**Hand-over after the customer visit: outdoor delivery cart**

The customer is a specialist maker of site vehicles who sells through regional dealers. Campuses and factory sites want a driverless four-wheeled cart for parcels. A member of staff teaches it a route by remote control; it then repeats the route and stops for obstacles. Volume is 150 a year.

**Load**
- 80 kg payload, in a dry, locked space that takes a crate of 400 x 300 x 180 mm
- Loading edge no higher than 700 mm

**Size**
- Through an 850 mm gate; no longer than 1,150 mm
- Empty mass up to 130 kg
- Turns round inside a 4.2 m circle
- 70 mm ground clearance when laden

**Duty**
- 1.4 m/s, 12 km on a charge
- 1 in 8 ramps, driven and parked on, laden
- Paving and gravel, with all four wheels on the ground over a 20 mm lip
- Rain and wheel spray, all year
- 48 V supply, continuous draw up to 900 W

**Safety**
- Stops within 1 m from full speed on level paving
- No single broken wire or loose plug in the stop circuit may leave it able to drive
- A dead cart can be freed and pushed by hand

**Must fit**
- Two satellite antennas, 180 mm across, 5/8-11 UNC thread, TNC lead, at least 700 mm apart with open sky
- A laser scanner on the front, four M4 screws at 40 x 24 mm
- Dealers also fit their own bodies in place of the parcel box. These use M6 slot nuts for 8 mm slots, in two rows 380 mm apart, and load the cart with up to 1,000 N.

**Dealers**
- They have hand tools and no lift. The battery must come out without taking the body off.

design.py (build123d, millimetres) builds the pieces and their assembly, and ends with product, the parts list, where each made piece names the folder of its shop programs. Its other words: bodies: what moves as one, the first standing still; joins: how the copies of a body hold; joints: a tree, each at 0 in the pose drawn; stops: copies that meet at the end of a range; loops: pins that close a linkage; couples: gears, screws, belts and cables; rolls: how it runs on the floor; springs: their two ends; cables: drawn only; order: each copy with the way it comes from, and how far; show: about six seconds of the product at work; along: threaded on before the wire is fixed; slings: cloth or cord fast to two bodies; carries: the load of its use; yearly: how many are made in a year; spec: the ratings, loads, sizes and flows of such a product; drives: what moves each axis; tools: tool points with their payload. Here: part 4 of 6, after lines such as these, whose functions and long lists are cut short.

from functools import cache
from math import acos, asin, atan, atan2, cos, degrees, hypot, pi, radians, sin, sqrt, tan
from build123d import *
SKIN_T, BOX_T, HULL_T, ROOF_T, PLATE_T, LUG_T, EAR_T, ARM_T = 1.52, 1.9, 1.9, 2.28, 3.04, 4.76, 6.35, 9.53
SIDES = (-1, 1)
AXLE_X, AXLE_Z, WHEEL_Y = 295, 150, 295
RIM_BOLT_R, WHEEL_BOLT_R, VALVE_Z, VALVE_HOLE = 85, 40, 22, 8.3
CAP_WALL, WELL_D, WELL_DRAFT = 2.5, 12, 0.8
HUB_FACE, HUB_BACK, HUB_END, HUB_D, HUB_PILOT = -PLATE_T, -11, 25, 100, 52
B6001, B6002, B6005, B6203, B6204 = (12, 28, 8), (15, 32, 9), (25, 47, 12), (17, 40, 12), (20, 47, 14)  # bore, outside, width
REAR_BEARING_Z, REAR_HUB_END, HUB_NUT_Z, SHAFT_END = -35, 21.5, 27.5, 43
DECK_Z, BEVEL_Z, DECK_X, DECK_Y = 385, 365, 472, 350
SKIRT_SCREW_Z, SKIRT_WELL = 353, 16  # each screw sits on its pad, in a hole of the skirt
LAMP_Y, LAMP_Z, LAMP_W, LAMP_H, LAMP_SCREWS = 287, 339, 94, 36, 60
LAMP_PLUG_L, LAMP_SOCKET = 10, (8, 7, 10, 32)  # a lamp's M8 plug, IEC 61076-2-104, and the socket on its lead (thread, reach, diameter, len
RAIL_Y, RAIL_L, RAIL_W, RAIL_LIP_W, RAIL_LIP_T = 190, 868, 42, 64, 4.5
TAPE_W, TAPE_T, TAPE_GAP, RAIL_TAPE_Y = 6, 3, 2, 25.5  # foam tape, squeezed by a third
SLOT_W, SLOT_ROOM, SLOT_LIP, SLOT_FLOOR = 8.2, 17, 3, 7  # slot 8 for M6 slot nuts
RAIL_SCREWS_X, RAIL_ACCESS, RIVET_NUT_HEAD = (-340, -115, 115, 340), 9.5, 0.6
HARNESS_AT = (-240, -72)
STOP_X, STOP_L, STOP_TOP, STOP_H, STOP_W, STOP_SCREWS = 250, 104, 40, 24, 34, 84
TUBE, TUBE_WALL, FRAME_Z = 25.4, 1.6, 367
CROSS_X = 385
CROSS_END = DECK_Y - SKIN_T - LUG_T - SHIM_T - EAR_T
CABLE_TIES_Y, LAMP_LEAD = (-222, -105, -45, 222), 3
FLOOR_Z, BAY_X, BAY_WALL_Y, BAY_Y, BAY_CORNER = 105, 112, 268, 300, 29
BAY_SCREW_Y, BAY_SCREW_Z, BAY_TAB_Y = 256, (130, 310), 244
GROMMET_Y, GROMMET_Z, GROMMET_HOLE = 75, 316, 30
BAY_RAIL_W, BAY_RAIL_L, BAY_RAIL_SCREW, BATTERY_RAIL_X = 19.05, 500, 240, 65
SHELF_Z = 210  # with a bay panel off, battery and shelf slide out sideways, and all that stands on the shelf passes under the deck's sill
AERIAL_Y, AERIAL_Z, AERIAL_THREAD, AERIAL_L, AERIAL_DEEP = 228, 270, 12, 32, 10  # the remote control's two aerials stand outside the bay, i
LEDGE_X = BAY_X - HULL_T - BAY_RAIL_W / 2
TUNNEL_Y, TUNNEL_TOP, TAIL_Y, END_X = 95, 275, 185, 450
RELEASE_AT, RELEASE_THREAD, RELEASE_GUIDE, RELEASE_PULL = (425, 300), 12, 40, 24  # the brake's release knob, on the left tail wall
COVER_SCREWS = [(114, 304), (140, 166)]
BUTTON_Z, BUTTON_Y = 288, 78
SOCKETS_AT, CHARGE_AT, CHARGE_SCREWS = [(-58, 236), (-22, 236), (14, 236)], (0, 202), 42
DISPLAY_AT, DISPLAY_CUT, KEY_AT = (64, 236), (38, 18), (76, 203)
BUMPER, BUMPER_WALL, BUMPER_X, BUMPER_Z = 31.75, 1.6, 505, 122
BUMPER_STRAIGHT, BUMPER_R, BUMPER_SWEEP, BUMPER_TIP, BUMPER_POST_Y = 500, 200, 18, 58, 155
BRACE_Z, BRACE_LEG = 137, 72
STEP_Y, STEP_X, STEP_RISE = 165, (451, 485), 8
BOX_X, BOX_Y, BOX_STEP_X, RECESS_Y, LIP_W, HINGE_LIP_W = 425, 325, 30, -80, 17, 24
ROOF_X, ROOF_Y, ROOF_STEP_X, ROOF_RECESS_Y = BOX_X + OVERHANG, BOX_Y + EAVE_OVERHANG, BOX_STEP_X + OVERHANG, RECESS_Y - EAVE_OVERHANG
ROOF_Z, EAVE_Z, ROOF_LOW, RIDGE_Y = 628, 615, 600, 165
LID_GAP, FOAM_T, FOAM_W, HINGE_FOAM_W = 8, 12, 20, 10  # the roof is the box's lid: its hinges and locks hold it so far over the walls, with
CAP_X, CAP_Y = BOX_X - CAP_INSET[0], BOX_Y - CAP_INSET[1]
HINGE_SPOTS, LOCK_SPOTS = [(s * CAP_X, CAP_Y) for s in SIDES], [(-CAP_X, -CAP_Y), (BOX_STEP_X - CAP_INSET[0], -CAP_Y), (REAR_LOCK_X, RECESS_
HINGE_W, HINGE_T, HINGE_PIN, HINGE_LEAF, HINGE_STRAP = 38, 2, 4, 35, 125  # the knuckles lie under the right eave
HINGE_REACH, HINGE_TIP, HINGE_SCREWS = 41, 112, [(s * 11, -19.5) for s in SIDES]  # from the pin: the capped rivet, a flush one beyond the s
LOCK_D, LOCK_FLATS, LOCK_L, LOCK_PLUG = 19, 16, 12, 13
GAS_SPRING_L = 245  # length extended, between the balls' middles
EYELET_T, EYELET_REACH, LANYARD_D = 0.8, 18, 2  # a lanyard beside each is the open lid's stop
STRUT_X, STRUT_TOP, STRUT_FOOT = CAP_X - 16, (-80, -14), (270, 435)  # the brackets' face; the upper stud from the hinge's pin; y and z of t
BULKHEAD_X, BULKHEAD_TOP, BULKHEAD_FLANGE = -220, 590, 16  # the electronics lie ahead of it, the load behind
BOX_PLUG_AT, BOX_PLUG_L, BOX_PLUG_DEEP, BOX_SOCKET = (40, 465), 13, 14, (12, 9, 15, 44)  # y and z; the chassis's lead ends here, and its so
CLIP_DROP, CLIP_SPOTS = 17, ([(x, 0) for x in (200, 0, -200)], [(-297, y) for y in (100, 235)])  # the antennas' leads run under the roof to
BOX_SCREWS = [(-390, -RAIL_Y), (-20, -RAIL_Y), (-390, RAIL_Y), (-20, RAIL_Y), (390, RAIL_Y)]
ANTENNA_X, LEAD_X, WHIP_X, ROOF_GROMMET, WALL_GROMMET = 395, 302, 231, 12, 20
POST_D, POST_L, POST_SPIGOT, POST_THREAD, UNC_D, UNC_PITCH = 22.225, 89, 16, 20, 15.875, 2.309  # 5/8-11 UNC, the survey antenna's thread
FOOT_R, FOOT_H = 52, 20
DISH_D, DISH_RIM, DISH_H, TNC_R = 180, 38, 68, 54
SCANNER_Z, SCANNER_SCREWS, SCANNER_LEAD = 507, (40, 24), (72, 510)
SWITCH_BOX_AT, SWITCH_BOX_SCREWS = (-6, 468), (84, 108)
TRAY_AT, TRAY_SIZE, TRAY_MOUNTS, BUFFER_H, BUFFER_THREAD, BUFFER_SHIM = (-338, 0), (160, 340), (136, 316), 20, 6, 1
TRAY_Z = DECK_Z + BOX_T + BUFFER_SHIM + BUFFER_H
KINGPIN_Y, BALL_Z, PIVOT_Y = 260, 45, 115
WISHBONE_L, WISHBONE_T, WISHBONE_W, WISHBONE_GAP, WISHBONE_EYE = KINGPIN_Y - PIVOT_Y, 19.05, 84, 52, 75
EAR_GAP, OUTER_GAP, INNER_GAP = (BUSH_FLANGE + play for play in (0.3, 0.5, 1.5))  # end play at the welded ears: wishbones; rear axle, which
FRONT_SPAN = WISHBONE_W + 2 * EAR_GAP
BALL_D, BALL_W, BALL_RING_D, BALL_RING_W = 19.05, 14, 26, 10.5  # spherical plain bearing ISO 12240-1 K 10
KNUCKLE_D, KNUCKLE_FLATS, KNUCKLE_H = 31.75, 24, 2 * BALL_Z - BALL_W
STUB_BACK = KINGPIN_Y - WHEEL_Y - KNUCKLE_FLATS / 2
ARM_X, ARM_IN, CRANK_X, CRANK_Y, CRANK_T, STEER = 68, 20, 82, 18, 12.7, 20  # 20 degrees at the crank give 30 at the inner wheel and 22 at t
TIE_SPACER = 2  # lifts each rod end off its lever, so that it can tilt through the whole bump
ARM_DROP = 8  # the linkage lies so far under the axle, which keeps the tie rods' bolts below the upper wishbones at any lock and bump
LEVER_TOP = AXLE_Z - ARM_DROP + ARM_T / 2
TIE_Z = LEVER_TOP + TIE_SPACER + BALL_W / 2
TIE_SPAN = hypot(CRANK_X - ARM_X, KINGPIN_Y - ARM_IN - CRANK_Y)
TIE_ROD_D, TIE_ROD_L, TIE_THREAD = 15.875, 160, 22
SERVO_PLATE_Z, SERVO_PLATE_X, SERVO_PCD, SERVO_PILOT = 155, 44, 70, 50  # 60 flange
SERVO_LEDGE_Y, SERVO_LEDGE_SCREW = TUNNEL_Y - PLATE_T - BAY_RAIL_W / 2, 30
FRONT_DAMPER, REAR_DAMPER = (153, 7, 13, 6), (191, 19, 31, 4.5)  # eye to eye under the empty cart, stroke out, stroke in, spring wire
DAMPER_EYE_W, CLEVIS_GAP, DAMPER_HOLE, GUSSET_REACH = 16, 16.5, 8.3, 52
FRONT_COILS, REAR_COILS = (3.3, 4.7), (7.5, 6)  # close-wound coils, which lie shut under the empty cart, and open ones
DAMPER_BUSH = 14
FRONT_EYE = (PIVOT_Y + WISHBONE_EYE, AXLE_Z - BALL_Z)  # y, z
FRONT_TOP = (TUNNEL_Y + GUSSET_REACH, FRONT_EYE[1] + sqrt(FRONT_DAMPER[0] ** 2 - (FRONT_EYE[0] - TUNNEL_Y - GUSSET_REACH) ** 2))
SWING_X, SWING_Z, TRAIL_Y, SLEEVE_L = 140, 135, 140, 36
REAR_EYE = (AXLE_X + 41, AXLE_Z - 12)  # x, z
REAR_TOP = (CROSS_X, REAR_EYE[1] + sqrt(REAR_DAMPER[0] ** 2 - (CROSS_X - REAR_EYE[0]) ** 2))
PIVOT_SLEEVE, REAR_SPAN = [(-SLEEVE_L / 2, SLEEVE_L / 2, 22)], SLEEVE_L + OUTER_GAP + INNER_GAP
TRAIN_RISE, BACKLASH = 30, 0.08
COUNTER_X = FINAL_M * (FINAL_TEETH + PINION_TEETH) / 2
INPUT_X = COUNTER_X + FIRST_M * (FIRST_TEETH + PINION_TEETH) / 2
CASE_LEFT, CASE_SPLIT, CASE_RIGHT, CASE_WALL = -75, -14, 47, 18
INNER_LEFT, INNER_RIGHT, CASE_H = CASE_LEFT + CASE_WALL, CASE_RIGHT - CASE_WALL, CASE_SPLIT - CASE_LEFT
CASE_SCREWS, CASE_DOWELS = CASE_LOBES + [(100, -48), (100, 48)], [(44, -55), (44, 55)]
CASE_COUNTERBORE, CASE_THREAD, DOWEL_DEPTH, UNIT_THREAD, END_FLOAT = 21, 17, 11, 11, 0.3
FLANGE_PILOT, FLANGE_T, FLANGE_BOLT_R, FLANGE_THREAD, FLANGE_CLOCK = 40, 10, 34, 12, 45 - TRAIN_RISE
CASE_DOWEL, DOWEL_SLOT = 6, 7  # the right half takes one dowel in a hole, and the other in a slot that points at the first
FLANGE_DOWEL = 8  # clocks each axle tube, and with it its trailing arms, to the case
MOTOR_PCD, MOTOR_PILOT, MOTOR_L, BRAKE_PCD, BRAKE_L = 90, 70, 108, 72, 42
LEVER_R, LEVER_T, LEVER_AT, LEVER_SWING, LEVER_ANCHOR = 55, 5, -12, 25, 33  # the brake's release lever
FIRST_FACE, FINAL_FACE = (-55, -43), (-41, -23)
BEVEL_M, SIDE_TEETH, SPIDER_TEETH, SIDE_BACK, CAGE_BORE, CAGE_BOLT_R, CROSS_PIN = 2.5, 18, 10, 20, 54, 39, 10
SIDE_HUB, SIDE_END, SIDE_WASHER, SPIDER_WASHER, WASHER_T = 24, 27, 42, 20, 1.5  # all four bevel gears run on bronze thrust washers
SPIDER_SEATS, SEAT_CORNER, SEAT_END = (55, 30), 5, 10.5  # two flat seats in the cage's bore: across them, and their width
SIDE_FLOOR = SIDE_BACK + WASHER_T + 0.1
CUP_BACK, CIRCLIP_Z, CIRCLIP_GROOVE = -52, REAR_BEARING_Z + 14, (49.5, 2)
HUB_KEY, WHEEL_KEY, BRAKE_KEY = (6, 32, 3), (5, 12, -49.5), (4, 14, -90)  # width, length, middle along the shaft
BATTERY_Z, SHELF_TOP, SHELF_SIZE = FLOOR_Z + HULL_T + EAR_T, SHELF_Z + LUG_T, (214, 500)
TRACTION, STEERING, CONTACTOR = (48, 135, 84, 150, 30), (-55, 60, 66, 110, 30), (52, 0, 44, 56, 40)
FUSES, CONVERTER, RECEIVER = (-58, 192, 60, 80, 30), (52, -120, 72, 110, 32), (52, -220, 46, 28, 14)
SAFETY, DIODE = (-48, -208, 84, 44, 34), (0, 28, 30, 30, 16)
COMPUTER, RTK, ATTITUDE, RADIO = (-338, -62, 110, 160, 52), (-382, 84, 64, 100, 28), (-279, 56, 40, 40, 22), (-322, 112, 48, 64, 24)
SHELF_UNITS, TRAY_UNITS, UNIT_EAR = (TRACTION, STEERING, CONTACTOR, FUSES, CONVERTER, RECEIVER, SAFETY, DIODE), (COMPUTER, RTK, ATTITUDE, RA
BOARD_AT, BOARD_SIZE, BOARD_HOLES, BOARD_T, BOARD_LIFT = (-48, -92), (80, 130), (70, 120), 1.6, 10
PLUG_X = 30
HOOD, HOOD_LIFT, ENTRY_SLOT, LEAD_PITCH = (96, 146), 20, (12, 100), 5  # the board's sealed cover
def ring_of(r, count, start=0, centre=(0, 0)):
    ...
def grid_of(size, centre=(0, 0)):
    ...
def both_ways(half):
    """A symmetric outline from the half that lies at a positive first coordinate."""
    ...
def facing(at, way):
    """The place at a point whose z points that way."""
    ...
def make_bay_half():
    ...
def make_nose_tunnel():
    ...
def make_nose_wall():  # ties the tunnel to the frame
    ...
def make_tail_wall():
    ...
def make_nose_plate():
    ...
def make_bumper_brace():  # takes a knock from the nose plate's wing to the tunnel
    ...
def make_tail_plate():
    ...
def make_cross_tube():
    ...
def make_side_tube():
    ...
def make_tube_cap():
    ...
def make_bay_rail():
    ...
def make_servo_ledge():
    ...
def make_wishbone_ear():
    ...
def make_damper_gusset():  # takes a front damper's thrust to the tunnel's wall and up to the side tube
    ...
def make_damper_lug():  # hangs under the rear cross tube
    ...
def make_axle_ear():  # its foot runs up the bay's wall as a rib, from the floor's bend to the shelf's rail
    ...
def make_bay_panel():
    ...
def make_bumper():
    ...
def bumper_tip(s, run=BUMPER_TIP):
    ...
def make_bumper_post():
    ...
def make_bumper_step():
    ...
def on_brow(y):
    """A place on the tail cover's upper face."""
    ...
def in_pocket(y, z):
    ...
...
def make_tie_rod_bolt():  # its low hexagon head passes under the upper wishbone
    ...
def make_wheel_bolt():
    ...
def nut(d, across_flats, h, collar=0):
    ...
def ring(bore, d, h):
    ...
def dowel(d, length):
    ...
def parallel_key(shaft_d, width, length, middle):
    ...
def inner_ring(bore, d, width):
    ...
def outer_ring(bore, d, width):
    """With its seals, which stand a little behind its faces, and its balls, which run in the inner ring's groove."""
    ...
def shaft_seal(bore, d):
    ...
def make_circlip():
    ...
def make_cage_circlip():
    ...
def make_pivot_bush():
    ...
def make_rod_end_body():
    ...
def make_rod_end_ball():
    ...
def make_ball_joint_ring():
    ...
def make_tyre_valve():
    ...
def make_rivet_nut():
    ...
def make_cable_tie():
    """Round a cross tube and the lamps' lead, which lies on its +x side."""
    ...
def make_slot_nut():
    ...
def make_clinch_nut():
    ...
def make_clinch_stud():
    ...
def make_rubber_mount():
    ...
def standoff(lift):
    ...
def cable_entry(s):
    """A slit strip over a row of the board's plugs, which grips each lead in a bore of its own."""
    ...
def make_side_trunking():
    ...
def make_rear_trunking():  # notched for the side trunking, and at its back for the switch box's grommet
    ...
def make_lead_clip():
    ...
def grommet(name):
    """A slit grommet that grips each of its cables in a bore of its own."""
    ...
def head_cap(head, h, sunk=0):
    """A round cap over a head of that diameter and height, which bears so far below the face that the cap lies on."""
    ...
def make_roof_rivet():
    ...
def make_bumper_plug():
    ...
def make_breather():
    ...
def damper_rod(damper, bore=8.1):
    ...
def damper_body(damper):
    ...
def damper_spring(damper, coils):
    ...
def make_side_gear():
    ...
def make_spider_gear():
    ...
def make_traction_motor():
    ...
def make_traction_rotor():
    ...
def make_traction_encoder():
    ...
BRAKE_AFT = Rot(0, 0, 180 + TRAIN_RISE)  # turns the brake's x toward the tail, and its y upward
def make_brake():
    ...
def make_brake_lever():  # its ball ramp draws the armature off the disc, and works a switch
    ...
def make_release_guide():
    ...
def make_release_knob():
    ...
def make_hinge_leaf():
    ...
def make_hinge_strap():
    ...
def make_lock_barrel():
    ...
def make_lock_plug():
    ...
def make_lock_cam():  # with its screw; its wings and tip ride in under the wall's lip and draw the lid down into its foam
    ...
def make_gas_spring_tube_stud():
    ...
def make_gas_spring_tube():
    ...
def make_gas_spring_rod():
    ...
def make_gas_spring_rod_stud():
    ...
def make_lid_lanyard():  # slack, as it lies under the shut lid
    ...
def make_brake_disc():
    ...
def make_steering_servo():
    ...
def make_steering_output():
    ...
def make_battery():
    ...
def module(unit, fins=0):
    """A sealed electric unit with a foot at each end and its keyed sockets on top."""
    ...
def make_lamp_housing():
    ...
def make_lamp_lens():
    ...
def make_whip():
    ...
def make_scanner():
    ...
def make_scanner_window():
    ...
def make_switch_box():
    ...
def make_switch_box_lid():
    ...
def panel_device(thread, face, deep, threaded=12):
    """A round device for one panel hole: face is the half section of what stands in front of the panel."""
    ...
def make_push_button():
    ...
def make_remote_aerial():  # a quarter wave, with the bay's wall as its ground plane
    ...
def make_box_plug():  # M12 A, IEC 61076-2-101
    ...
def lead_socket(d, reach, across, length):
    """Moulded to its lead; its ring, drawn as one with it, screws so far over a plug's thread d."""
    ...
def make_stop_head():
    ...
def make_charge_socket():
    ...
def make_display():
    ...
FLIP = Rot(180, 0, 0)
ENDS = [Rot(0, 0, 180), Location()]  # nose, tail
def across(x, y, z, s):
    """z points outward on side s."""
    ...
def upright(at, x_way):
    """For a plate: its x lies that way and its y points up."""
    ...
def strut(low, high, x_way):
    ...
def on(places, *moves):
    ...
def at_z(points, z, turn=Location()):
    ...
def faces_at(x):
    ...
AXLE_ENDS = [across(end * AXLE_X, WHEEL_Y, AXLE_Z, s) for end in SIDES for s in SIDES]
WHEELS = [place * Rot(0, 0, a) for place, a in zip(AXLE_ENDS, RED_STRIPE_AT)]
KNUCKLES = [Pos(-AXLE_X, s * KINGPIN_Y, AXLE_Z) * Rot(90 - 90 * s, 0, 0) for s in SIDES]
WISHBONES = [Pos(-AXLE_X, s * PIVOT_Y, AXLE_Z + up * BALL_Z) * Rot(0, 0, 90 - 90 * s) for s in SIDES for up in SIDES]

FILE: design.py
TIE_ENDS = [(Vector(CRANK_X - AXLE_X, s * CRANK_Y, TIE_Z), Vector(ARM_X - AXLE_X, s * (KINGPIN_Y - ARM_IN), TIE_Z)) for s in SIDES]
TIE_RODS = [Pos((a + b) / 2) * Rot(0, 0, degrees(atan2((b - a).Y, (b - a).X)) - 90) for a, b in TIE_ENDS]
WISHBONE_PLATES = [place * Rot(0, 90 - 90 * up, 0) for place, up in zip(WISHBONES, 2 * SIDES)]
BALL_JOINTS, ROD_ENDS = on(WISHBONE_PLATES, Pos(0, WISHBONE_L)), on(TIE_RODS, *[turn * Pos(0, TIE_SPAN / 2) for turn in ENDS])
DAMPERS = [strut((-AXLE_X, s * FRONT_EYE[0], FRONT_EYE[1]), (-AXLE_X, s * FRONT_TOP[0], FRONT_TOP[1]), (1, 0, 0)) for s in SIDES] + [
    strut((REAR_EYE[0], s * TRAIL_Y, REAR_EYE[1]), (REAR_TOP[0], s * TRAIL_Y, REAR_TOP[1]), (0, s, 0)) for s in SIDES]
DAMPER_SIZES = 2 * [FRONT_DAMPER] + 2 * [REAR_DAMPER]
CLEVISES = [place * Pos(0, 0, size[0]) for place, size in zip(DAMPERS, DAMPER_SIZES)] + on(DAMPERS[2:], Rot(0, 0, 180))
CLEVIS_FACES, LUG_MIDDLE = faces_at(CLEVIS_GAP / 2 + LUG_T), (CLEVIS_GAP + LUG_T) / 2
PIVOTS = on(WISHBONES, *faces_at(WISHBONE_W / 2)) + on([Pos(SWING_X, s * TRAIL_Y, SWING_Z) * Rot(0, 0, 90) for s in SIDES], *faces_at(SLEEVE_L / 2))
REAR_GAPS = [OUTER_GAP, INNER_GAP, INNER_GAP, OUTER_GAP]
PIVOT_AXES = [facing((-AXLE_X - FRONT_SPAN / 2, s * PIVOT_Y, AXLE_Z + up * BALL_Z), (-1, 0, 0)) for s in SIDES for up in SIDES] + [
    across(SWING_X, TRAIL_Y + SLEEVE_L / 2 + OUTER_GAP, SWING_Z, s) for s in SIDES]  # on the ear that the bolt enters
CASE = across(AXLE_X, 0, AXLE_Z, 1) * Rot(0, 0, 180 + TRAIN_RISE)
COUNTER, INPUT = CASE * Pos(COUNTER_X, 0), CASE * Pos(INPUT_X, 0)
MOTOR, BRAKE = INPUT * Pos(0, 0, CASE_RIGHT), INPUT * Pos(0, 0, CASE_LEFT) * FLIP
LEVER, RELEASE = BRAKE * BRAKE_AFT * Pos(0, 0, BRAKE_L) * Rot(0, 0, LEVER_AT), across(RELEASE_AT[0], TAIL_Y, RELEASE_AT[1], -1)
FLANGES = [across(AXLE_X, abs(face), AXLE_Z, s) for s, face in zip(SIDES, (CASE_LEFT, CASE_RIGHT))]
AERIALS = on(ENDS, facing((BAY_X, AERIAL_Y, AERIAL_Z), (1, 0, 0)))
SERVO_PLATE = Pos(-AXLE_X, 0, SERVO_PLATE_Z)
SERVO, CRANK = SERVO_PLATE * Pos(0, 0, LUG_T), Pos(-AXLE_X, 0, LEVER_TOP)
BUMPERS = on(ENDS, Pos(BUMPER_X - BUMPER / 2, 0, BUMPER_Z))
LAMPS = [lamp_place(end, s) for end in SIDES for s in SIDES]
ANTENNAS = [turn * Pos(ANTENNA_X, 0, ROOF_Z) for turn in ENDS]
DISHES = on(ANTENNAS, Pos(0, 0, FOOT_H + POST_L) * Rot(0, 0, 180))

BOX_PLUG = upright((HARNESS_AT[0], *BOX_PLUG_AT), (1, 0, 0)) * Rot(0, 0, 180)
SCANNER, SWITCHES = ON_FRONT(0, SCANNER_Z), ON_REAR(*SWITCH_BOX_AT)
BEHIND_SKIN, UNDER_ROOF = (Pos(0, 0, -t) * FLIP for t in (SKIN_T, ROOF_T))
STOP_SPOTS = [(STOP_X + s * STOP_SCREWS / 2, -RAIL_Y) for s in SIDES]
SLOT_SPOTS = sorted(BOX_SCREWS + STOP_SPOTS, key=lambda p: p[::-1])
BOARD_Z, TRAY_TOP = SHELF_TOP + BOARD_LIFT, TRAY_Z + LUG_T
HOOD_Z = BOARD_Z + BOARD_T + HOOD_LIFT
STRUT_HEAD = tuple((HINGES[0] * Pos(0, *STRUT_TOP)).position)[1:]  # y, z
STRUT_SHUT = (Vector(STRUT_FOOT) - Vector(STRUT_HEAD)).length
STRUTS = [Location(Plane((s * STRUT_X, *STRUT_HEAD), (0, STRUT_FOOT[0] - STRUT_HEAD[0], STRUT_FOOT[1] - STRUT_HEAD[1]), (-s, 0, 0))) for s in SIDES]
CLIPS = [on_roof(*p) * Pos(0, 0, -ROOF_T) * Rot(0, 0, turn) for spots, turn in zip(CLIP_SPOTS, (0, 90)) for p in spots]
BEARINGS = {"Hub bearing": (B6203, on(WHEELS[:2], Pos(0, 0, HUB_BACK), Pos(0, 0, HUB_END - B6203[2]))),
            "Axle bearing": (B6204, on(WHEELS[2:], Pos(0, 0, REAR_BEARING_Z))),
            "Cage bearing": (B6005, on([CASE], Pos(0, 0, INNER_LEFT - B6005[2]), Pos(0, 0, INNER_RIGHT))),
            "Counter bearing": (B6002, on([COUNTER], Pos(0, 0, INNER_LEFT - B6002[2]), Pos(0, 0, INNER_RIGHT))),
            "Brake end bearing": (B6001, [INPUT * Pos(0, 0, INNER_LEFT - B6001[2])]),
            "Motor end bearing": (B6005, [INPUT * Pos(0, 0, INNER_RIGHT)])}
BAY_ENTRIES = [Location(Plane((end * BAY_X, s * GROMMET_Y, GROMMET_Z), (0, end, 0), (end, 0, 0))) for end in SIDES for s in SIDES]
GROMMETS = {  # place, hole, sheet, and x, y and diameter of each cable
    "Lamp grommet": (BAY_ENTRIES[0], GROMMET_HOLE, HULL_T, {"left": (6, -4, LAMP_LEAD), "right": (-6, -4, LAMP_LEAD), "box": (-3, 6, 7)}),
    "Steering grommet": (BAY_ENTRIES[1], GROMMET_HOLE, HULL_T, {"phases": (-5, 0, 6), "encoder": (5, 0, 4)}),
    "Tail grommet": (BAY_ENTRIES[2], GROMMET_HOLE, HULL_T, {"brake": (-7, -5, 4), "stop": (8, 0, 4), "panel": (1, -7, 5), "left": (-6, 5, LAMP_LEAD), "right": (1, 8, LAMP_LEAD)}),
    "Drive grommet": (BAY_ENTRIES[3], GROMMET_HOLE, HULL_T, {"U": (-7, 5, 6), "V": (0, 8, 6), "W": (7, 5, 6), "encoder": (-8, -3, 4), "charger": (0, -8, 5), "power": (8, -3, 3)}),
    "Deck grommet": (Pos(*HARNESS_AT, DECK_Z + BOX_T), GROMMET_HOLE, SKIN_T + BOX_T, {"box": (0, 0, 7)}),
    "Scanner grommet": (ON_FRONT(*SCANNER_LEAD), WALL_GROMMET, BOX_T, {"scanner": (0, 0, 5)}),
    "Switch box grommet": (SWITCHES, WALL_GROMMET, BOX_T, {"in": (0, -3, 7), "out": (0, 5, 4)}),
    "Front roof grommet": (on_roof(-LEAD_X, 0), ROOF_GROMMET, ROOF_T, {"antenna": (0, 0, 4.5)}),
    "Rear roof grommet": (on_roof(LEAD_X, 0), ROOF_GROMMET, ROOF_T, {"antenna": (0, 2, 4.5), "whip": (0, -3, 2.5)}),
}
ENTRIES = {"Front cable entry": -1, "Rear cable entry": 1}

PLACES = {
    # hull
    "Bay half": ENDS, "Bay rail": on(ENDS, Pos(BATTERY_RAIL_X, 0, BATTERY_Z), Pos(LEDGE_X, 0, SHELF_Z)),
    "Servo ledge": [SERVO_PLATE * Pos(0, s * SERVO_LEDGE_Y) * Rot(0, 0, 90) for s in SIDES],
    "Wishbone ear": [upright((k * (WISHBONE_W / 2 + EAR_GAP + EAR_T / 2) - AXLE_X, s * PIVOT_Y, AXLE_Z), (0, s, 0)) for s in SIDES for k in SIDES],
    "Damper gusset": [upright((k * LUG_MIDDLE - AXLE_X, s * FRONT_TOP[0], FRONT_TOP[1]), (0, s, 0)) for s in SIDES for k in SIDES],
    "Damper lug": [upright((REAR_TOP[0], s * TRAIL_Y + k * LUG_MIDDLE, REAR_TOP[1]), (1, 0, 0)) * Rot(0, 0, -90) for s in SIDES for k in SIDES],
    "Axle ear": [upright((pivot * Pos(0, 0, gap + EAR_T / 2)).position, (1, 0, 0)) for pivot, gap in zip(PIVOTS[8:], REAR_GAPS)],
    "Nose wall": [upright((0, y, 0), (1, 0, 0)) for y in (HULL_T - TUNNEL_Y, TUNNEL_Y)], "Tail wall": [upright((0, y, 0), (1, 0, 0)) for y in (HULL_T - TAIL_Y, TAIL_Y)],
    "Side tube": on(ENDS, *[Pos(0, s * RAIL_Y, FRAME_Z - TUBE / 2) for s in SIDES]),
    "Cross tube": [Pos(x, 0, FRAME_Z - TUBE / 2) for x in (-CROSS_X, 0, CROSS_X)],
    "Tube cap": [upright((x, s * CROSS_END, SKIRT_SCREW_Z), (-s, 0, 0)) for s in SIDES for x in (-CROSS_X, 0, CROSS_X)],
    "Pivot bush": PIVOTS, "Front pivot tube": PIVOT_AXES[:4], "Rear pivot tube": PIVOT_AXES[4:],
    "Front pivot bolt": on(PIVOT_AXES[:4], Pos(0, 0, EAR_T)), "Rear pivot bolt": on(PIVOT_AXES[4:], Pos(0, 0, EAR_T)),
    "Pivot nut": [axis * Pos(0, 0, -span - EAR_T) * FLIP for axis, span in zip(PIVOT_AXES, 4 * [FRONT_SPAN] + 2 * [REAR_SPAN])], "Bay panel": ENDS,
    "Bumper brace": [Pos(PLATE_T - END_X, s * TUNNEL_Y, BRACE_Z) * Rot(90 - 90 * s, 0, 0) for s in SIDES],
    "Release guide": [RELEASE], "Release knob": [RELEASE], "Release nut": [RELEASE * Pos(0, 0, -HULL_T) * FLIP],
    "Bay panel screw": [facing((k * (BAY_X + SKIN_T), s * BAY_SCREW_Y, z), (k, 0, 0)) for s in SIDES for k in SIDES for z in BAY_SCREW_Z],
    "Bay nut": [facing((k * (BAY_X - HULL_T), s * BAY_SCREW_Y, z), (-k, 0, 0)) for k in SIDES for s in SIDES for z in BAY_SCREW_Z],
    "Rivet nut": at_z([(x, s * RAIL_Y) for x in RAIL_SCREWS_X for s in SIDES], FRAME_Z),
    "Cable tie": [Pos(end * CROSS_X, y, FRAME_Z - TUBE / 2) * turn for end, turn in zip(SIDES, ENDS) for y in CABLE_TIES_Y],
    **{name: [place] for name, (place, *_) in GROMMETS.items()},
    # bumpers and end covers
    "Bumper": BUMPERS, "Bumper plug": on(BUMPERS, bumper_tip(-1), bumper_tip(1)),
    "Bumper post": on(ENDS, *[facing((END_X, s * BUMPER_POST_Y, BUMPER_Z), (1, 0, 0)) for s in SIDES]),
    "Bumper screw": on(ENDS, *[facing((END_X - PLATE_T, s * BUMPER_POST_Y, BUMPER_Z), (-1, 0, 0)) for s in SIDES]),
    "Bumper step": on(ENDS, Pos(sum(STEP_X) / 2, 0, BUMPER_Z + BUMPER / 2)),
    "Cover ear": on(ENDS, *[upright((END_X + PLATE_T / 2, 0, 0), (0, s, 0)) for s in SIDES]),
    "Cover nut": on(ENDS, *[facing((END_X + PLATE_T, s * y, z), (1, 0, 0)) for s in SIDES for y, z in COVER_SCREWS]),
    "Cover screw": on(ENDS, *[facing((END_X - PLATE_T, *p), (-1, 0, 0)) for p in both_ways(COVER_SCREWS)]),
    "Stop button": [on_brow(0)], "Stop button head": [on_brow(0)], "Stop button nut": [on_brow(0) * BEHIND_SKIN],
    "Start button": [on_brow(-BUTTON_Y)], "Power button": [on_brow(BUTTON_Y)], "Push button nut": [on_brow(s * BUTTON_Y) * BEHIND_SKIN for s in SIDES],
    "Accessory socket": [in_pocket(*p) for p in SOCKETS_AT], "Service socket": [in_pocket(*KEY_AT)],
    "Socket nut": [in_pocket(*p) * BEHIND_SKIN for p in (*SOCKETS_AT, KEY_AT)],
    "Charge socket": [in_pocket(*CHARGE_AT)], "Charge socket screw": [in_pocket(*CHARGE_AT) * Pos(s * CHARGE_SCREWS / 2, 0, 3) for s in SIDES],
    "Charge socket nut": [in_pocket(*CHARGE_AT) * Pos(s * CHARGE_SCREWS / 2, 0) * BEHIND_SKIN for s in SIDES], "Display": [in_pocket(*DISPLAY_AT)],
    # wheels
    "Tyre": WHEELS, "Tyre flap": WHEELS, "Tyre valve": WHEELS, "Valve rim half": on(WHEELS, FLIP), "Rim half": WHEELS, "Wheel cover": WHEELS,
    "Rim bolt": on(WHEELS, *at_z(ring_of(RIM_BOLT_R, 4, 45), PLATE_T)), "Rim nut": on(WHEELS, *at_z(ring_of(RIM_BOLT_R, 4, 45), -PLATE_T, FLIP)),
    "Wheel bolt": on(WHEELS, *at_z(ring_of(WHEEL_BOLT_R, 4, 45), PLATE_T)), "Wheel cover screw": on(WHEELS, *at_z(ring_of(WHEEL_BOLT_R, 4), PLATE_T + CAP_WALL)),
    "Red stripe": WHEELS, "White stripe": on(WHEELS, *[Rot(0, 0, a) for a in (90, 180, 270)]),
    "Hub washer": on(WHEELS[:2], Pos(0, 0, HUB_END)), "Heavy washer": on(WHEELS[2:], Pos(0, 0, REAR_HUB_END)), "Hub nut": on(WHEELS, Pos(0, 0, HUB_NUT_Z)),
    "Front hub": WHEELS[:2], "Rear hub": WHEELS[2:], "Hub key": WHEELS[2:], "Half shaft": WHEELS[2:],
    # front suspension and steering
    "Hub spacer": on(AXLE_ENDS[:2], Pos(0, 0, STUB_BACK + KNUCKLE_FLATS), Pos(0, 0, HUB_BACK + B6203[2])),
    "Stub axle": AXLE_ENDS[:2], "Knuckle": KNUCKLES, "Steering arm": [Pos(0, 0, -ARM_DROP) * place for place in KNUCKLES], "Wishbone": WISHBONE_PLATES,
    "Ball joint ring": BALL_JOINTS, "Ball joint ball": on(BALL_JOINTS, Rot(-90, 0, 0)),
    "Rod end": on(ROD_ENDS, Rot(-90, 0, 0)), "Rod end ball": on(ROD_ENDS, Rot(-90, 0, 0)), "Tie rod": on(TIE_RODS, Rot(-90, 0, 0)),
    "Jam nut": on(TIE_RODS, *[facing((0, s * TIE_ROD_L / 2, 0), (0, s, 0)) for s in SIDES]),
    "Kingpin bolt": [Pos(-AXLE_X, s * KINGPIN_Y, AXLE_Z) * turn * Pos(0, 0, BALL_Z + BALL_W / 2) for s in SIDES for turn in (FLIP, Location())],
    "Tie rod bolt": on(ROD_ENDS, Pos(0, 0, BALL_W / 2)), "Rod end spacer": on(ROD_ENDS, Pos(0, 0, -BALL_W / 2 - TIE_SPACER)),
    **{f"{end} damper {part}": places for end, places in (("Front", DAMPERS[:2]), ("Rear", DAMPERS[2:])) for part in ("body", "rod", "spring")},
    "Damper bolt": on(CLEVISES, CLEVIS_FACES[0]), "Damper nut": on(CLEVISES, CLEVIS_FACES[1]) + on(DAMPERS[:2], faces_at(WISHBONE_W / 2)[1]),
    "Wishbone bolt": on(DAMPERS[:2], faces_at(WISHBONE_W / 2)[0]), "Damper sleeve": on(DAMPERS[:2], faces_at(WISHBONE_GAP / 2)[0]), "Damper spacer": on(DAMPERS[:2], *faces_at(DAMPER_EYE_W / 2)),
    "Servo screw": on([SERVO_PLATE], *at_z(ring_of(SERVO_PCD / 2, 4, 45), 0, FLIP)),
    "Servo plate screw": on([SERVO], *at_z(SERVO_PLATE_SCREWS, 0)), "Steering stop": on([SERVO], *at_z(CRANK_STOPS, 0)), "Steering stop nut": on([SERVO_PLATE], *at_z(CRANK_STOPS, 0, FLIP)),
    "Crank pinch screw": [CRANK * PINCH], "Crank washer": [CRANK * Pos(0, 0, CRANK_LOW) * FLIP], "Crank end screw": [CRANK * Pos(0, 0, CRANK_LOW - 2) * FLIP],
    # rear axle
    **{f"{name} {part}": places for name, (_, places) in BEARINGS.items() for part in ("inner", "outer")},
    "Case dowel": on([CASE], *at_z(CASE_DOWELS, CASE_SPLIT - 10)), "Case screw": on([CASE], *at_z(CASE_SCREWS, CASE_LEFT + CASE_COUNTERBORE, FLIP)),
    "Cage screw": on([CASE], *at_z(ring_of(CAGE_BOLT_R, 4, 45), FINAL_FACE[0] + 6.5, FLIP)),
    "Side gear": on(WHEELS[2:], Pos(0, 0, -WHEEL_Y)), "Spider gear": [CASE * Rot(0, 90 * s, 0) * Rot(0, 0, 180 / SPIDER_TEETH) for s in SIDES],
    "Side gear washer": on(WHEELS[2:], Pos(0, 0, SIDE_FLOOR - WASHER_T - WHEEL_Y)), "Spider washer": on([CASE], *faces_at(SPIDER_SEATS[0] / 2 - WASHER_T)),
    "Motor screw": on([MOTOR], *at_z(ring_of(MOTOR_PCD / 2, 4, 45), 7)), "Brake screw": on([BRAKE], *at_z(ring_of(BRAKE_PCD / 2, 3), BRAKE_L)),
    "Tube flange": FLANGES, "Flange dowel": on(FLANGES, Pos(FLANGE_BOLT_R, 0, -10)), "Axle seal": on(FLANGES, Pos(0, 0, -5)), "Flange screw": on(FLANGES, *at_z(ring_of(FLANGE_BOLT_R, 4, 45), FLANGE_T)),
    "Bearing cup": AXLE_ENDS[2:], "Circlip": on(AXLE_ENDS[2:], Pos(0, 0, CIRCLIP_Z)),
    "Trailing arm": [upright((AXLE_X, s * (TRAIL_Y + k * LUG_MIDDLE), AXLE_Z), (1, 0, 0)) for s in SIDES for k in SIDES],
    "Pivot sleeve": [across(SWING_X, TRAIL_Y, SWING_Z, s) for s in SIDES],
    # electrics in the bay
    "Remote aerial": AERIALS, "Aerial nut": on(AERIALS, Pos(0, 0, -HULL_T) * FLIP),
    "Battery screw": at_z(grid_of((2 * BATTERY_RAIL_X, 2 * BAY_RAIL_SCREW)), BATTERY_Z + UNIT_EAR), "Shelf screw": at_z(grid_of((2 * LEDGE_X, 2 * BAY_RAIL_SCREW)), SHELF_TOP),
    "Unit screw": at_z(unit_screws(SHELF_UNITS), SHELF_TOP + UNIT_EAR) + at_z(unit_screws(TRAY_UNITS), TRAY_TOP + UNIT_EAR),
    "Standoff": at_z(grid_of(BOARD_HOLES, BOARD_AT), SHELF_TOP), "Cover standoff": at_z(grid_of(BOARD_HOLES, BOARD_AT), BOARD_Z + BOARD_T),
    "Board screw": at_z(grid_of(BOARD_HOLES, BOARD_AT), HOOD_Z + BOX_T),
    **{name: [Pos(BOARD_AT[0] + s * PLUG_X, BOARD_AT[1], HOOD_Z + BOX_T)] for name, s in ENTRIES.items()},
    # deck
    "Deck rail": [Pos(0, s * RAIL_Y, FRAME_Z) for s in SIDES], "Rail screw": at_z([(x, s * RAIL_Y) for s in SIDES for x in RAIL_SCREWS_X], FRAME_Z + SLOT_FLOOR),
    "Rail seal": at_z([(0, s * RAIL_Y + k * RAIL_TAPE_Y) for s in SIDES for k in SIDES], DECK_Z - SKIN_T - TAPE_GAP),
    "Slot nut": at_z(SLOT_SPOTS, DECK_Z - SLOT_LIP), "Deck side": ENDS, "Deck end": ENDS,
    "Skirt pad": [upright((x, s * (DECK_Y - SKIN_T), SKIRT_SCREW_Z), (s, 0, 0)) for s in SIDES for x in (-CROSS_X, 0, CROSS_X)],
    "Skirt shim": [upright((x, s * (DECK_Y - SKIN_T - LUG_T), SKIRT_SCREW_Z), (s, 0, 0)) for s in SIDES for x in (-CROSS_X, 0, CROSS_X)],
    "Skirt screw": on(SKIRT_SCREWS, Pos(0, 0, -SKIN_T)), "Skirt screw cap": SKIRT_SCREWS,
    "Head lamp": LAMPS[:2], "Head lamp lens": LAMPS[:2], "Tail lamp": LAMPS[2:], "Tail lamp lens": LAMPS[2:], "Lamp socket": on(LAMPS, Pos(0, 0, LAMP_SOCKET[1] - LAMP_PLUG_L) * FLIP),
    "Lamp screw": on(LAMPS, *at_z([(s * LAMP_SCREWS / 2, 0) for s in SIDES], -SKIN_T, FLIP)),
    "Slot screw": at_z(BOX_SCREWS, DECK_Z + BOX_T) + at_z(STOP_SPOTS, DECK_Z + HULL_T),
    # box and roof
    "Plug bracket": [BOX_PLUG], "Box plug": [BOX_PLUG], "Box plug nut": [BOX_PLUG * Pos(0, 0, -PLATE_T) * FLIP], "Box socket": [BOX_PLUG * Pos(0, 0, BOX_PLUG_L - BOX_SOCKET[1])],
    "Hinge leaf": HINGES, "Hinge strap": HINGES, "Hinge leaf screw": on(HINGES, *at_z(HINGE_SCREWS, HINGE_T - LID_GAP / 2)), "Hinge nut": on(HINGES, *at_z(HINGE_SCREWS, -BOX_T - LID_GAP / 2, FLIP)),
    "Roof rivet": [on_roof(*p) for p in HINGE_SPOTS], "Roof rivet cap": [on_roof(*p) for p in HINGE_SPOTS], "Flush rivet": FLUSH_RIVETS,
    "Lock barrel": LOCKS, "Lock plug": LOCKS, "Lock cam": LOCKS, "Lock nut": on(LOCKS, UNDER_ROOF), "Lead clip": CLIPS,
    "Strut lug": [hinge * Pos(s * (STRUT_X + PLATE_T / 2 - CAP_X), *STRUT_TOP) * Rot(0, 90, 0) for hinge, s in zip(HINGES, SIDES)],
    "Strut foot": [upright((s * (STRUT_X + PLATE_T / 2), 0, 0), (0, 1, 0)) for s in SIDES],
    "Gas spring tube": STRUTS, "Gas spring tube stud": STRUTS, **{name: on(STRUTS, Pos(STRUT_SHUT - GAS_SPRING_L, 0)) for name in ("Gas spring rod", "Gas spring rod stud")},
    "Lid lanyard": [STRUTS[0] * Pos(0, 0, -PLATE_T) * FLIP, STRUTS[1] * Pos(STRUT_SHUT, 0, -PLATE_T) * Rot(0, 180, 0)],
    "Strut nut": on(STRUTS, *at_z([(0, 0), (STRUT_SHUT, 0)], -PLATE_T - EYELET_T, FLIP)),
    **{name: at_z(grid_of(TRAY_MOUNTS, TRAY_AT), z) for name, z in (("Clinch stud", DECK_Z), ("Mount shim", DECK_Z + BOX_T), ("Rubber mount", TRAY_Z - BUFFER_H), ("Tray screw", TRAY_TOP))},
    "Wall screw": on([SCANNER], *at_z(grid_of(SCANNER_SCREWS), -BOX_T, FLIP)) + on([SWITCHES], *at_z(grid_of(SWITCH_BOX_SCREWS), -BOX_T, FLIP)),
    "Antenna foot": ANTENNAS, "Antenna post": on(ANTENNAS, Pos(0, 0, FOOT_H)), "Antenna screw": on(ANTENNAS, UNDER_ROOF),
    "Antenna": DISHES, "Antenna rim": on(DISHES, Pos(0, 0, DISH_RIM - 2)), "Dust cap": on(DISHES, Pos(TNC_R + 16, 12, -46) * Rot(90, 0, 0)),
    "Whip nut": [on_roof(WHIP_X, 0) * UNDER_ROOF],
}

if __name__ == "__main__":
    def each(name, piece):
        return [place * piece for place in PLACES[name]]

    stripe, lamp_housing, lamp_lens, right_case = make_stripe(), make_lamp_housing(), make_lamp_lens(), CASE * Pos(0, 0, CASE_SPLIT) * FLIP
    assembly = Compound(children=[
        *each("Bay half", make_bay_half()),  # Bay half
        Location() * make_nose_tunnel(),  # Nose tunnel-1
        upright((PLATE_T - END_X, 0, 0), (0, -1, 0)) * make_nose_plate(),  # Nose plate-1
        upright((END_X - PLATE_T, 0, 0), (0, 1, 0)) * make_tail_plate(),  # Tail plate-1
        *each("Nose wall", make_nose_wall()),  # Nose wall
        *each("Tail wall", make_tail_wall()),  # Tail wall
        *each("Bay rail", make_bay_rail()),  # Bay rail
        *each("Servo ledge", make_servo_ledge()),  # Servo ledge
        *each("Wishbone ear", make_wishbone_ear()),  # Wishbone ear
        *each("Damper gusset", make_damper_gusset()),  # Damper gusset
        *each("Damper lug", make_damper_lug()),  # Damper lug
        *each("Axle ear", make_axle_ear()),  # Axle ear
        *each("Side tube", make_side_tube()),  # Side tube
        *each("Cross tube", make_cross_tube()),  # Cross tube
        *each("Tube cap", make_tube_cap()),  # Tube cap
        *each("Pivot bush", make_pivot_bush()),  # Pivot bush
        *each("Front pivot tube", make_front_pivot_tube()),  # Front pivot tube
        *each("Rear pivot tube", make_rear_pivot_tube()),  # Rear pivot tube
        *each("Front pivot bolt", cap_screw(8, 110)),  # Front pivot bolt
        *each("Rear pivot bolt", cap_screw(8, 65)),  # Rear pivot bolt
        *each("Pivot nut", nut(8, 13, 6.8, 2.4)),  # Pivot nut
        *each("Bumper brace", make_bumper_brace()),  # Bumper brace
        *each("Release guide", make_release_guide()),  # Release guide
        *each("Release knob", make_release_knob()),  # Release knob
        *each("Release nut", nut(RELEASE_THREAD, 15, 3)),  # Release nut
        *each("Bay nut", make_clinch_nut()),  # Bay nut
        *each("Rivet nut", make_rivet_nut()),  # Rivet nut
        *each("Cable tie", make_cable_tie()),  # Cable tie
        *each("Bay panel", make_bay_panel()),  # Bay panel
        *each("Bay panel screw", button_screw(5, 8)),  # Bay panel screw
        *each("Lamp grommet", grommet("Lamp grommet")),  # Lamp grommet
        *each("Steering grommet", grommet("Steering grommet")),  # Steering grommet
        *each("Tail grommet", grommet("Tail grommet")),  # Tail grommet
        *each("Drive grommet", grommet("Drive grommet")),  # Drive grommet
        *each("Deck grommet", grommet("Deck grommet")),  # Deck grommet
        *each("Scanner grommet", grommet("Scanner grommet")),  # Scanner grommet
        *each("Switch box grommet", grommet("Switch box grommet")),  # Switch box grommet
        *each("Front roof grommet", grommet("Front roof grommet")),  # Front roof grommet
        *each("Rear roof grommet", grommet("Rear roof grommet")),  # Rear roof grommet
        *each("Bumper", make_bumper()),  # Bumper
        *each("Bumper plug", make_bumper_plug()),  # Bumper plug
        *each("Bumper post", make_bumper_post()),  # Bumper post
        *each("Bumper step", make_bumper_step()),  # Bumper step
        *each("Bumper screw", cap_screw(8, 20)),  # Bumper screw
        ENDS[0] * make_nose_cover(),  # Nose cover-1
        Location() * make_tail_cover(),  # Tail cover-1
        Location() * make_tail_pocket(),  # Tail pocket-1
        *each("Cover ear", make_cover_ear()),  # Cover ear
        *each("Cover nut", make_clinch_nut()),  # Cover nut
        *each("Cover screw", cap_screw(5, 10)),  # Cover screw
        *each("Stop button", panel_device(22, [(0, 7), (13.5, 7), (14.5, 6), (14.5, 0)], 45)),  # Stop button
        *each("Stop button head", make_stop_head()),  # Stop button head
        *each("Stop button nut", nut(22, 26, 5)),  # Stop button nut
        *each("Start button", make_push_button()),  # Start button
        *each("Power button", make_push_button()),  # Power button
        *each("Push button nut", nut(22, 25, 3)),  # Push button nut
        *each("Accessory socket", panel_device(16, [(0, 14), (9, 14), (11, 12), (11, 3), (14, 3), (14, 0)], 18)),  # Accessory socket
        *each("Service socket", panel_device(16, [(0, 1), (6.5, 1), (6.5, 7), (8, 7), (8, 2), (12, 2), (12, 0)], 18)),  # Service socket
        *each("Socket nut", nut(16, 19, 3)),  # Socket nut
        *each("Charge socket", make_charge_socket()),  # Charge socket
        *each("Charge socket screw", button_screw(3, 10)),  # Charge socket screw
        *each("Charge socket nut", nut(3, 5.5, 2.4, 1.6)),  # Charge socket nut
        *each("Display", make_display()),  # Display
        *each("Tyre", make_tyre()),  # Tyre
        *each("Tyre flap", make_tyre_flap()),  # Tyre flap
        *each("Tyre valve", make_tyre_valve()),  # Tyre valve
        *each("Valve rim half", make_valve_rim_half()),  # Valve rim half
        *each("Rim half", make_rim_half()),  # Rim half
        *each("Rim bolt", cap_screw(6, 16)),  # Rim bolt
        *each("Rim nut", nut(6, 10, 5.2, 1.8)),  # Rim nut
        *each("Wheel bolt", make_wheel_bolt()),  # Wheel bolt
        *each("Wheel cover", make_wheel_cover()),  # Wheel cover
        *each("Wheel cover screw", cap_screw(5, 16)),  # Wheel cover screw
        *each("Red stripe", stripe),  # Red stripe
        *each("White stripe", stripe),  # White stripe
        *each("Hub washer", ring(13, 24, 2.5)),  # Hub washer
        *each("Heavy washer", ring(13, 30, 6)),  # Heavy washer
        *each("Hub nut", nut(12, 18, 10.8, 3.6)),  # Hub nut
        *each("Front hub", make_front_hub()),  # Front hub
        *each("Rear hub", make_rear_hub()),  # Rear hub
        *each("Hub key", parallel_key(20, *HUB_KEY)),  # Hub key
        *each("Half shaft", make_half_shaft()),  # Half shaft
        *each("Hub spacer", make_hub_spacer()),  # Hub spacer
        *each("Stub axle", make_stub_axle()),  # Stub axle
        *each("Knuckle", make_knuckle()),  # Knuckle
        *each("Steering arm", make_steering_arm()),  # Steering arm
        *each("Wishbone", make_wishbone()),  # Wishbone
        *each("Ball joint ring", make_ball_joint_ring()),  # Ball joint ring
        *each("Ball joint ball", make_rod_end_ball()),  # Ball joint ball
        *each("Rod end", make_rod_end_body()),  # Rod end
        *each("Rod end ball", make_rod_end_ball()),  # Rod end ball
        *each("Tie rod", make_tie_rod()),  # Tie rod
        *each("Jam nut", nut(10, 16, 5)),  # Jam nut
        *each("Kingpin bolt", cap_screw(10, 30)),  # Kingpin bolt
        *each("Tie rod bolt", make_tie_rod_bolt()),  # Tie rod bolt
        *each("Rod end spacer", ring(10.1, 15, TIE_SPACER)),  # Rod end spacer

        *each("Front damper body", damper_body(FRONT_DAMPER)),  # Front damper body
        *each("Front damper rod", damper_rod(FRONT_DAMPER, DAMPER_BUSH)),  # Front damper rod
        *each("Front damper spring", damper_spring(FRONT_DAMPER, FRONT_COILS)),  # Front damper spring
        *each("Rear damper body", damper_body(REAR_DAMPER)),  # Rear damper body
        *each("Rear damper rod", damper_rod(REAR_DAMPER)),  # Rear damper rod
        *each("Rear damper spring", damper_spring(REAR_DAMPER, REAR_COILS)),  # Rear damper spring
        *each("Damper bolt", cap_screw(8, 40)),  # Damper bolt
        *each("Wishbone bolt", cap_screw(8, 100)),  # Wishbone bolt
        *each("Damper nut", nut(8, 13, 6.8, 2.4)),  # Damper nut
        *each("Damper sleeve", make_damper_sleeve()),  # Damper sleeve
        *each("Damper spacer", make_damper_spacer()),  # Damper spacer
        SERVO_PLATE * make_servo_plate(),  # Servo plate-1
        SERVO * make_steering_servo(),  # Steering servo-1
        SERVO * make_steering_output(),  # Steering output-1
        CRANK * make_steering_crank(),  # Steering crank-1
        *each("Servo screw", cap_screw(5, 12)),  # Servo screw
        *each("Servo plate screw", cap_screw(6, 12)),  # Servo plate screw
        *each("Steering stop", cap_screw(8, 20)),  # Steering stop
        *each("Steering stop nut", nut(8, 13, 6.8)),  # Steering stop nut
        *each("Crank pinch screw", cap_screw(8, 35)),  # Crank pinch screw
        *each("Crank washer", ring(5.5, 18, 2)),  # Crank washer
        *each("Crank end screw", cap_screw(5, 12)),  # Crank end screw
        CASE * Pos(0, 0, CASE_SPLIT) * make_left_case(),  # Left case-1
        right_case * make_right_case(),  # Right case-1
        right_case * Pos(*BREATHER_AT, -CASE_H) * FLIP * make_breather(),  # Breather-1
        INPUT * make_input_shaft(),  # Input shaft-1
        INPUT * parallel_key(11, *BRAKE_KEY),  # Brake key-1
        BRAKE * Pos(0, 0, -8) * shaft_seal(12, 22),  # Input seal-1
        COUNTER * make_countershaft(),  # Countershaft-1
        COUNTER * make_first_wheel(),  # First wheel-1
        COUNTER * parallel_key(15, *WHEEL_KEY),  # Wheel key-1
        CASE * make_final_gear(),  # Final gear-1
        CASE * make_differential_cage(),  # Differential cage-1
        CASE * Rot(0, 90, 0) * Pos(0, 0, -32.5) * dowel(CROSS_PIN, 65),  # Cross pin-1
        CASE * make_cage_circlip(),  # Cage circlip-1
        MOTOR * make_traction_motor(),  # Traction motor-1
        MOTOR * make_traction_rotor(),  # Traction rotor-1
        MOTOR * Pos(0, 0, MOTOR_L) * make_traction_encoder(),  # Traction encoder-1
        BRAKE * make_brake(),  # Brake-1
        BRAKE * make_brake_disc(),  # Brake disc-1
        LEVER * make_brake_lever(),  # Brake lever-1
        FLANGES[0] * Pos(0, 0, FLANGE_T) * make_left_axle_tube(),  # Left axle tube-1
        FLANGES[1] * Pos(0, 0, FLANGE_T) * make_right_axle_tube(),  # Right axle tube-1
        *each("Hub bearing inner", inner_ring(*B6203)),  # Hub bearing inner
        *each("Hub bearing outer", outer_ring(*B6203)),  # Hub bearing outer
        *each("Axle bearing inner", inner_ring(*B6204)),  # Axle bearing inner
        *each("Axle bearing outer", outer_ring(*B6204)),  # Axle bearing outer
        *each("Cage bearing inner", inner_ring(*B6005)),  # Cage bearing inner
        *each("Cage bearing outer", outer_ring(*B6005)),  # Cage bearing outer
        *each("Counter bearing inner", inner_ring(*B6002)),  # Counter bearing inner
        *each("Counter bearing outer", outer_ring(*B6002)),  # Counter bearing outer
        *each("Brake end bearing inner", inner_ring(*B6001)),  # Brake end bearing inner
        *each("Brake end bearing outer", outer_ring(*B6001)),  # Brake end bearing outer
        *each("Motor end bearing inner", inner_ring(*B6005)),  # Motor end bearing inner
        *each("Motor end bearing outer", outer_ring(*B6005)),  # Motor end bearing outer
        *each("Case dowel", dowel(CASE_DOWEL, 20)),  # Case dowel
        *each("Case screw", cap_screw(6, 55)),  # Case screw
        *each("Cage screw", cap_screw(6, 20)),  # Cage screw
        *each("Side gear", make_side_gear()),  # Side gear
        *each("Spider gear", make_spider_gear()),  # Spider gear
        *each("Side gear washer", ring(SIDE_HUB + 0.2, SIDE_WASHER, WASHER_T)),  # Side gear washer
        *each("Spider washer", ring(CROSS_PIN + 0.2, SPIDER_WASHER, WASHER_T)),  # Spider washer
        *each("Motor screw", cap_screw(5, 16)),  # Motor screw
        *each("Brake screw", cap_screw(4, 50)),  # Brake screw
        *each("Tube flange", make_tube_flange()),  # Tube flange
        *each("Flange dowel", dowel(FLANGE_DOWEL, 20)),  # Flange dowel
        *each("Axle seal", shaft_seal(17, 30)),  # Axle seal
        *each("Flange screw", cap_screw(6, 20)),  # Flange screw
        *each("Bearing cup", make_bearing_cup()),  # Bearing cup
        *each("Circlip", make_circlip()),  # Circlip
        *each("Trailing arm", make_trailing_arm()),  # Trailing arm
        *each("Pivot sleeve", make_pivot_sleeve()),  # Pivot sleeve
        Pos(0, 0, BATTERY_Z) * make_battery(),  # Battery-1
        Pos(0, 0, SHELF_Z) * make_driver_shelf(),  # Driver shelf-1
        Pos(*TRACTION[:2], SHELF_TOP) * module(TRACTION, fins=14),  # Traction driver-1
        Pos(*STEERING[:2], SHELF_TOP) * module(STEERING, fins=10),  # Steering driver-1
        Pos(*CONTACTOR[:2], SHELF_TOP) * module(CONTACTOR),  # Contactor-1
        Pos(*FUSES[:2], SHELF_TOP) * module(FUSES),  # Fuse block-1
        Pos(*CONVERTER[:2], SHELF_TOP) * module(CONVERTER, fins=10),  # Converter-1
        Pos(*RECEIVER[:2], SHELF_TOP) * module(RECEIVER),  # Remote receiver-1
        Pos(*SAFETY[:2], SHELF_TOP) * module(SAFETY),  # Safety relay-1
        Pos(*DIODE[:2], SHELF_TOP) * module(DIODE),  # Charge diode-1
        Pos(*BOARD_AT, BOARD_Z) * make_controller_board(),  # Controller board-1
        Pos(*BOARD_AT, HOOD_Z) * make_board_cover(),  # Board cover-1
        Pos(*BOARD_AT, SHELF_TOP) * make_board_cover_seal(),  # Board cover seal-1
        *each("Front cable entry", cable_entry(-1)),  # Front cable entry
        *each("Rear cable entry", cable_entry(1)),  # Rear cable entry
        *each("Remote aerial", make_remote_aerial()),  # Remote aerial
        *each("Aerial nut", nut(AERIAL_THREAD, 15, 3)),  # Aerial nut
        *each("Battery screw", cap_screw(5, 8)),  # Battery screw
        *each("Shelf screw", cap_screw(5, 12)),  # Shelf screw
        *each("Unit screw", cap_screw(4, 8)),  # Unit screw
        *each("Standoff", standoff(BOARD_LIFT)),  # Standoff
        *each("Cover standoff", standoff(HOOD_LIFT)),  # Cover standoff
        *each("Board screw", cap_screw(3, 6)),  # Board screw
        Location() * make_deck(),  # Deck-1
        Pos(STOP_X, -RAIL_Y, DECK_Z) * Rot(0, 0, 90) * make_load_stop(),  # Load stop-1
        *each("Deck side", make_deck_side()),  # Deck side
        *each("Deck end", make_deck_end()),  # Deck end
        *each("Deck rail", make_deck_rail()),  # Deck rail
        *each("Rail seal", make_rail_seal()),  # Rail seal
        *each("Rail screw", cap_screw(5, 20)),  # Rail screw
        *each("Slot nut", make_slot_nut()),  # Slot nut
        *each("Slot screw", button_screw(6, 12)),  # Slot screw
        *each("Skirt pad", make_skirt_pad()),  # Skirt pad
        *each("Skirt shim", make_skirt_shim()),  # Skirt shim
        *each("Skirt screw", button_screw(6, 20)),  # Skirt screw
        *each("Skirt screw cap", head_cap(BUTTON_HEAD[6][0], 0.55 * 6, SKIN_T)),  # Skirt screw cap
        *each("Head lamp", lamp_housing),  # Head lamp
        *each("Head lamp lens", lamp_lens),  # Head lamp lens
        *each("Tail lamp", lamp_housing),  # Tail lamp
        *each("Tail lamp lens", lamp_lens),  # Tail lamp lens
        *each("Lamp socket", lead_socket(*LAMP_SOCKET)),  # Lamp socket
        *each("Lamp screw", button_screw(4, 6)),  # Lamp screw
        Location() * make_box_tub(),  # Box tub-1
        upright((-BOX_X, 0, 0), (0, 1, 0)) * make_box_front_wall(),  # Box front wall-1
        upright((BOX_X - BOX_T, 0, 0), (0, 1, 0)) * make_box_rear_wall(),  # Box rear wall-1
        upright((BOX_STEP_X - BOX_T, 0, 0), (0, 1, 0)) * make_box_step_wall(),  # Box step wall-1
        Pos(0, 0, TRAY_Z) * make_box_tray(),  # Box tray-1
        Pos(*COMPUTER[:2], TRAY_TOP) * module(COMPUTER, fins=15),  # Computer-1
        Pos(*RTK[:2], TRAY_TOP) * module(RTK),  # Satellite receiver-1
        Pos(*ATTITUDE[:2], TRAY_TOP) * module(ATTITUDE),  # Inertial unit-1
        Pos(*RADIO[:2], TRAY_TOP) * module(RADIO),  # Data radio-1
        SCANNER * make_scanner(),  # Scanner-1
        SCANNER * make_scanner_window(),  # Scanner window-1
        SWITCHES * make_switch_box(),  # Switch box-1
        SWITCHES * make_switch_box_lid(),  # Switch box lid-1
        Location() * make_bulkhead(),  # Bulkhead-1
        *each("Plug bracket", make_plug_bracket()),  # Plug bracket
        *each("Box plug", make_box_plug()),  # Box plug
        *each("Box plug nut", nut(16, 19, 3)),  # Box plug nut
        *each("Box socket", lead_socket(*BOX_SOCKET)),  # Box socket
        Pos(BULKHEAD_X, BOX_Y - BOX_T, SWITCH_BOX_AT[1]) * make_side_trunking(),  # Side trunking-1
        Pos(BOX_X - BOX_T, BOX_Y - BOX_T, SWITCH_BOX_AT[1]) * Rot(0, 0, -90) * make_rear_trunking(),  # Rear trunking-1
        *each("Hinge leaf", make_hinge_leaf()),  # Hinge leaf
        *each("Hinge strap", make_hinge_strap()),  # Hinge strap
        *each("Hinge leaf screw", button_screw(4, 10)),  # Hinge leaf screw
        *each("Hinge nut", nut(4, 7, 3.2, 1.8)),  # Hinge nut
        *each("Strut lug", make_strut_lug()),  # Strut lug
        *each("Strut foot", make_strut_foot()),  # Strut foot
        *each("Gas spring tube", make_gas_spring_tube()),  # Gas spring tube
        *each("Gas spring rod", make_gas_spring_rod()),  # Gas spring rod
        *each("Gas spring tube stud", make_gas_spring_tube_stud()),  # Gas spring tube stud
        *each("Gas spring rod stud", make_gas_spring_rod_stud()),  # Gas spring rod stud
        *each("Lid lanyard", make_lid_lanyard()),  # Lid lanyard
        *each("Strut nut", nut(6, 10, 5.2)),  # Strut nut
        *each("Clinch stud", make_clinch_stud()),  # Clinch stud
        *each("Mount shim", ring(6.1, 12, BUFFER_SHIM)),  # Mount shim
        *each("Rubber mount", make_rubber_mount()),  # Rubber mount
        *each("Tray screw", cap_screw(6, 10)),  # Tray screw
        *each("Wall screw", button_screw(4, 8)),  # Wall screw
        Location() * make_roof(),  # Roof-1
        upright((-ROOF_X, 0, 0), (0, 1, 0)) * make_front_gable(),  # Front gable-1
        upright((ROOF_X - BOX_T, 0, 0), (0, 1, 0)) * make_rear_gable(),  # Rear gable-1
        upright((ROOF_STEP_X - BOX_T, 0, 0), (0, 1, 0)) * make_step_gable(),  # Step gable-1
        Location() * make_roof_gasket(),  # Roof gasket-1
        Location() * make_hinge_gasket(),  # Hinge gasket-1
        *each("Lock barrel", make_lock_barrel()),  # Lock barrel
        *each("Lock plug", make_lock_plug()),  # Lock plug
        *each("Lock cam", make_lock_cam()),  # Lock cam
        *each("Lock nut", nut(LOCK_D, 22, 2.5)),  # Lock nut
        *each("Lead clip", make_lead_clip()),  # Lead clip
        on_roof(WHIP_X, 0) * make_whip(),  # Whip-1
        *each("Whip nut", nut(6, 10, 5.2, 1.8)),  # Whip nut
        *each("Roof rivet", make_roof_rivet()),  # Roof rivet
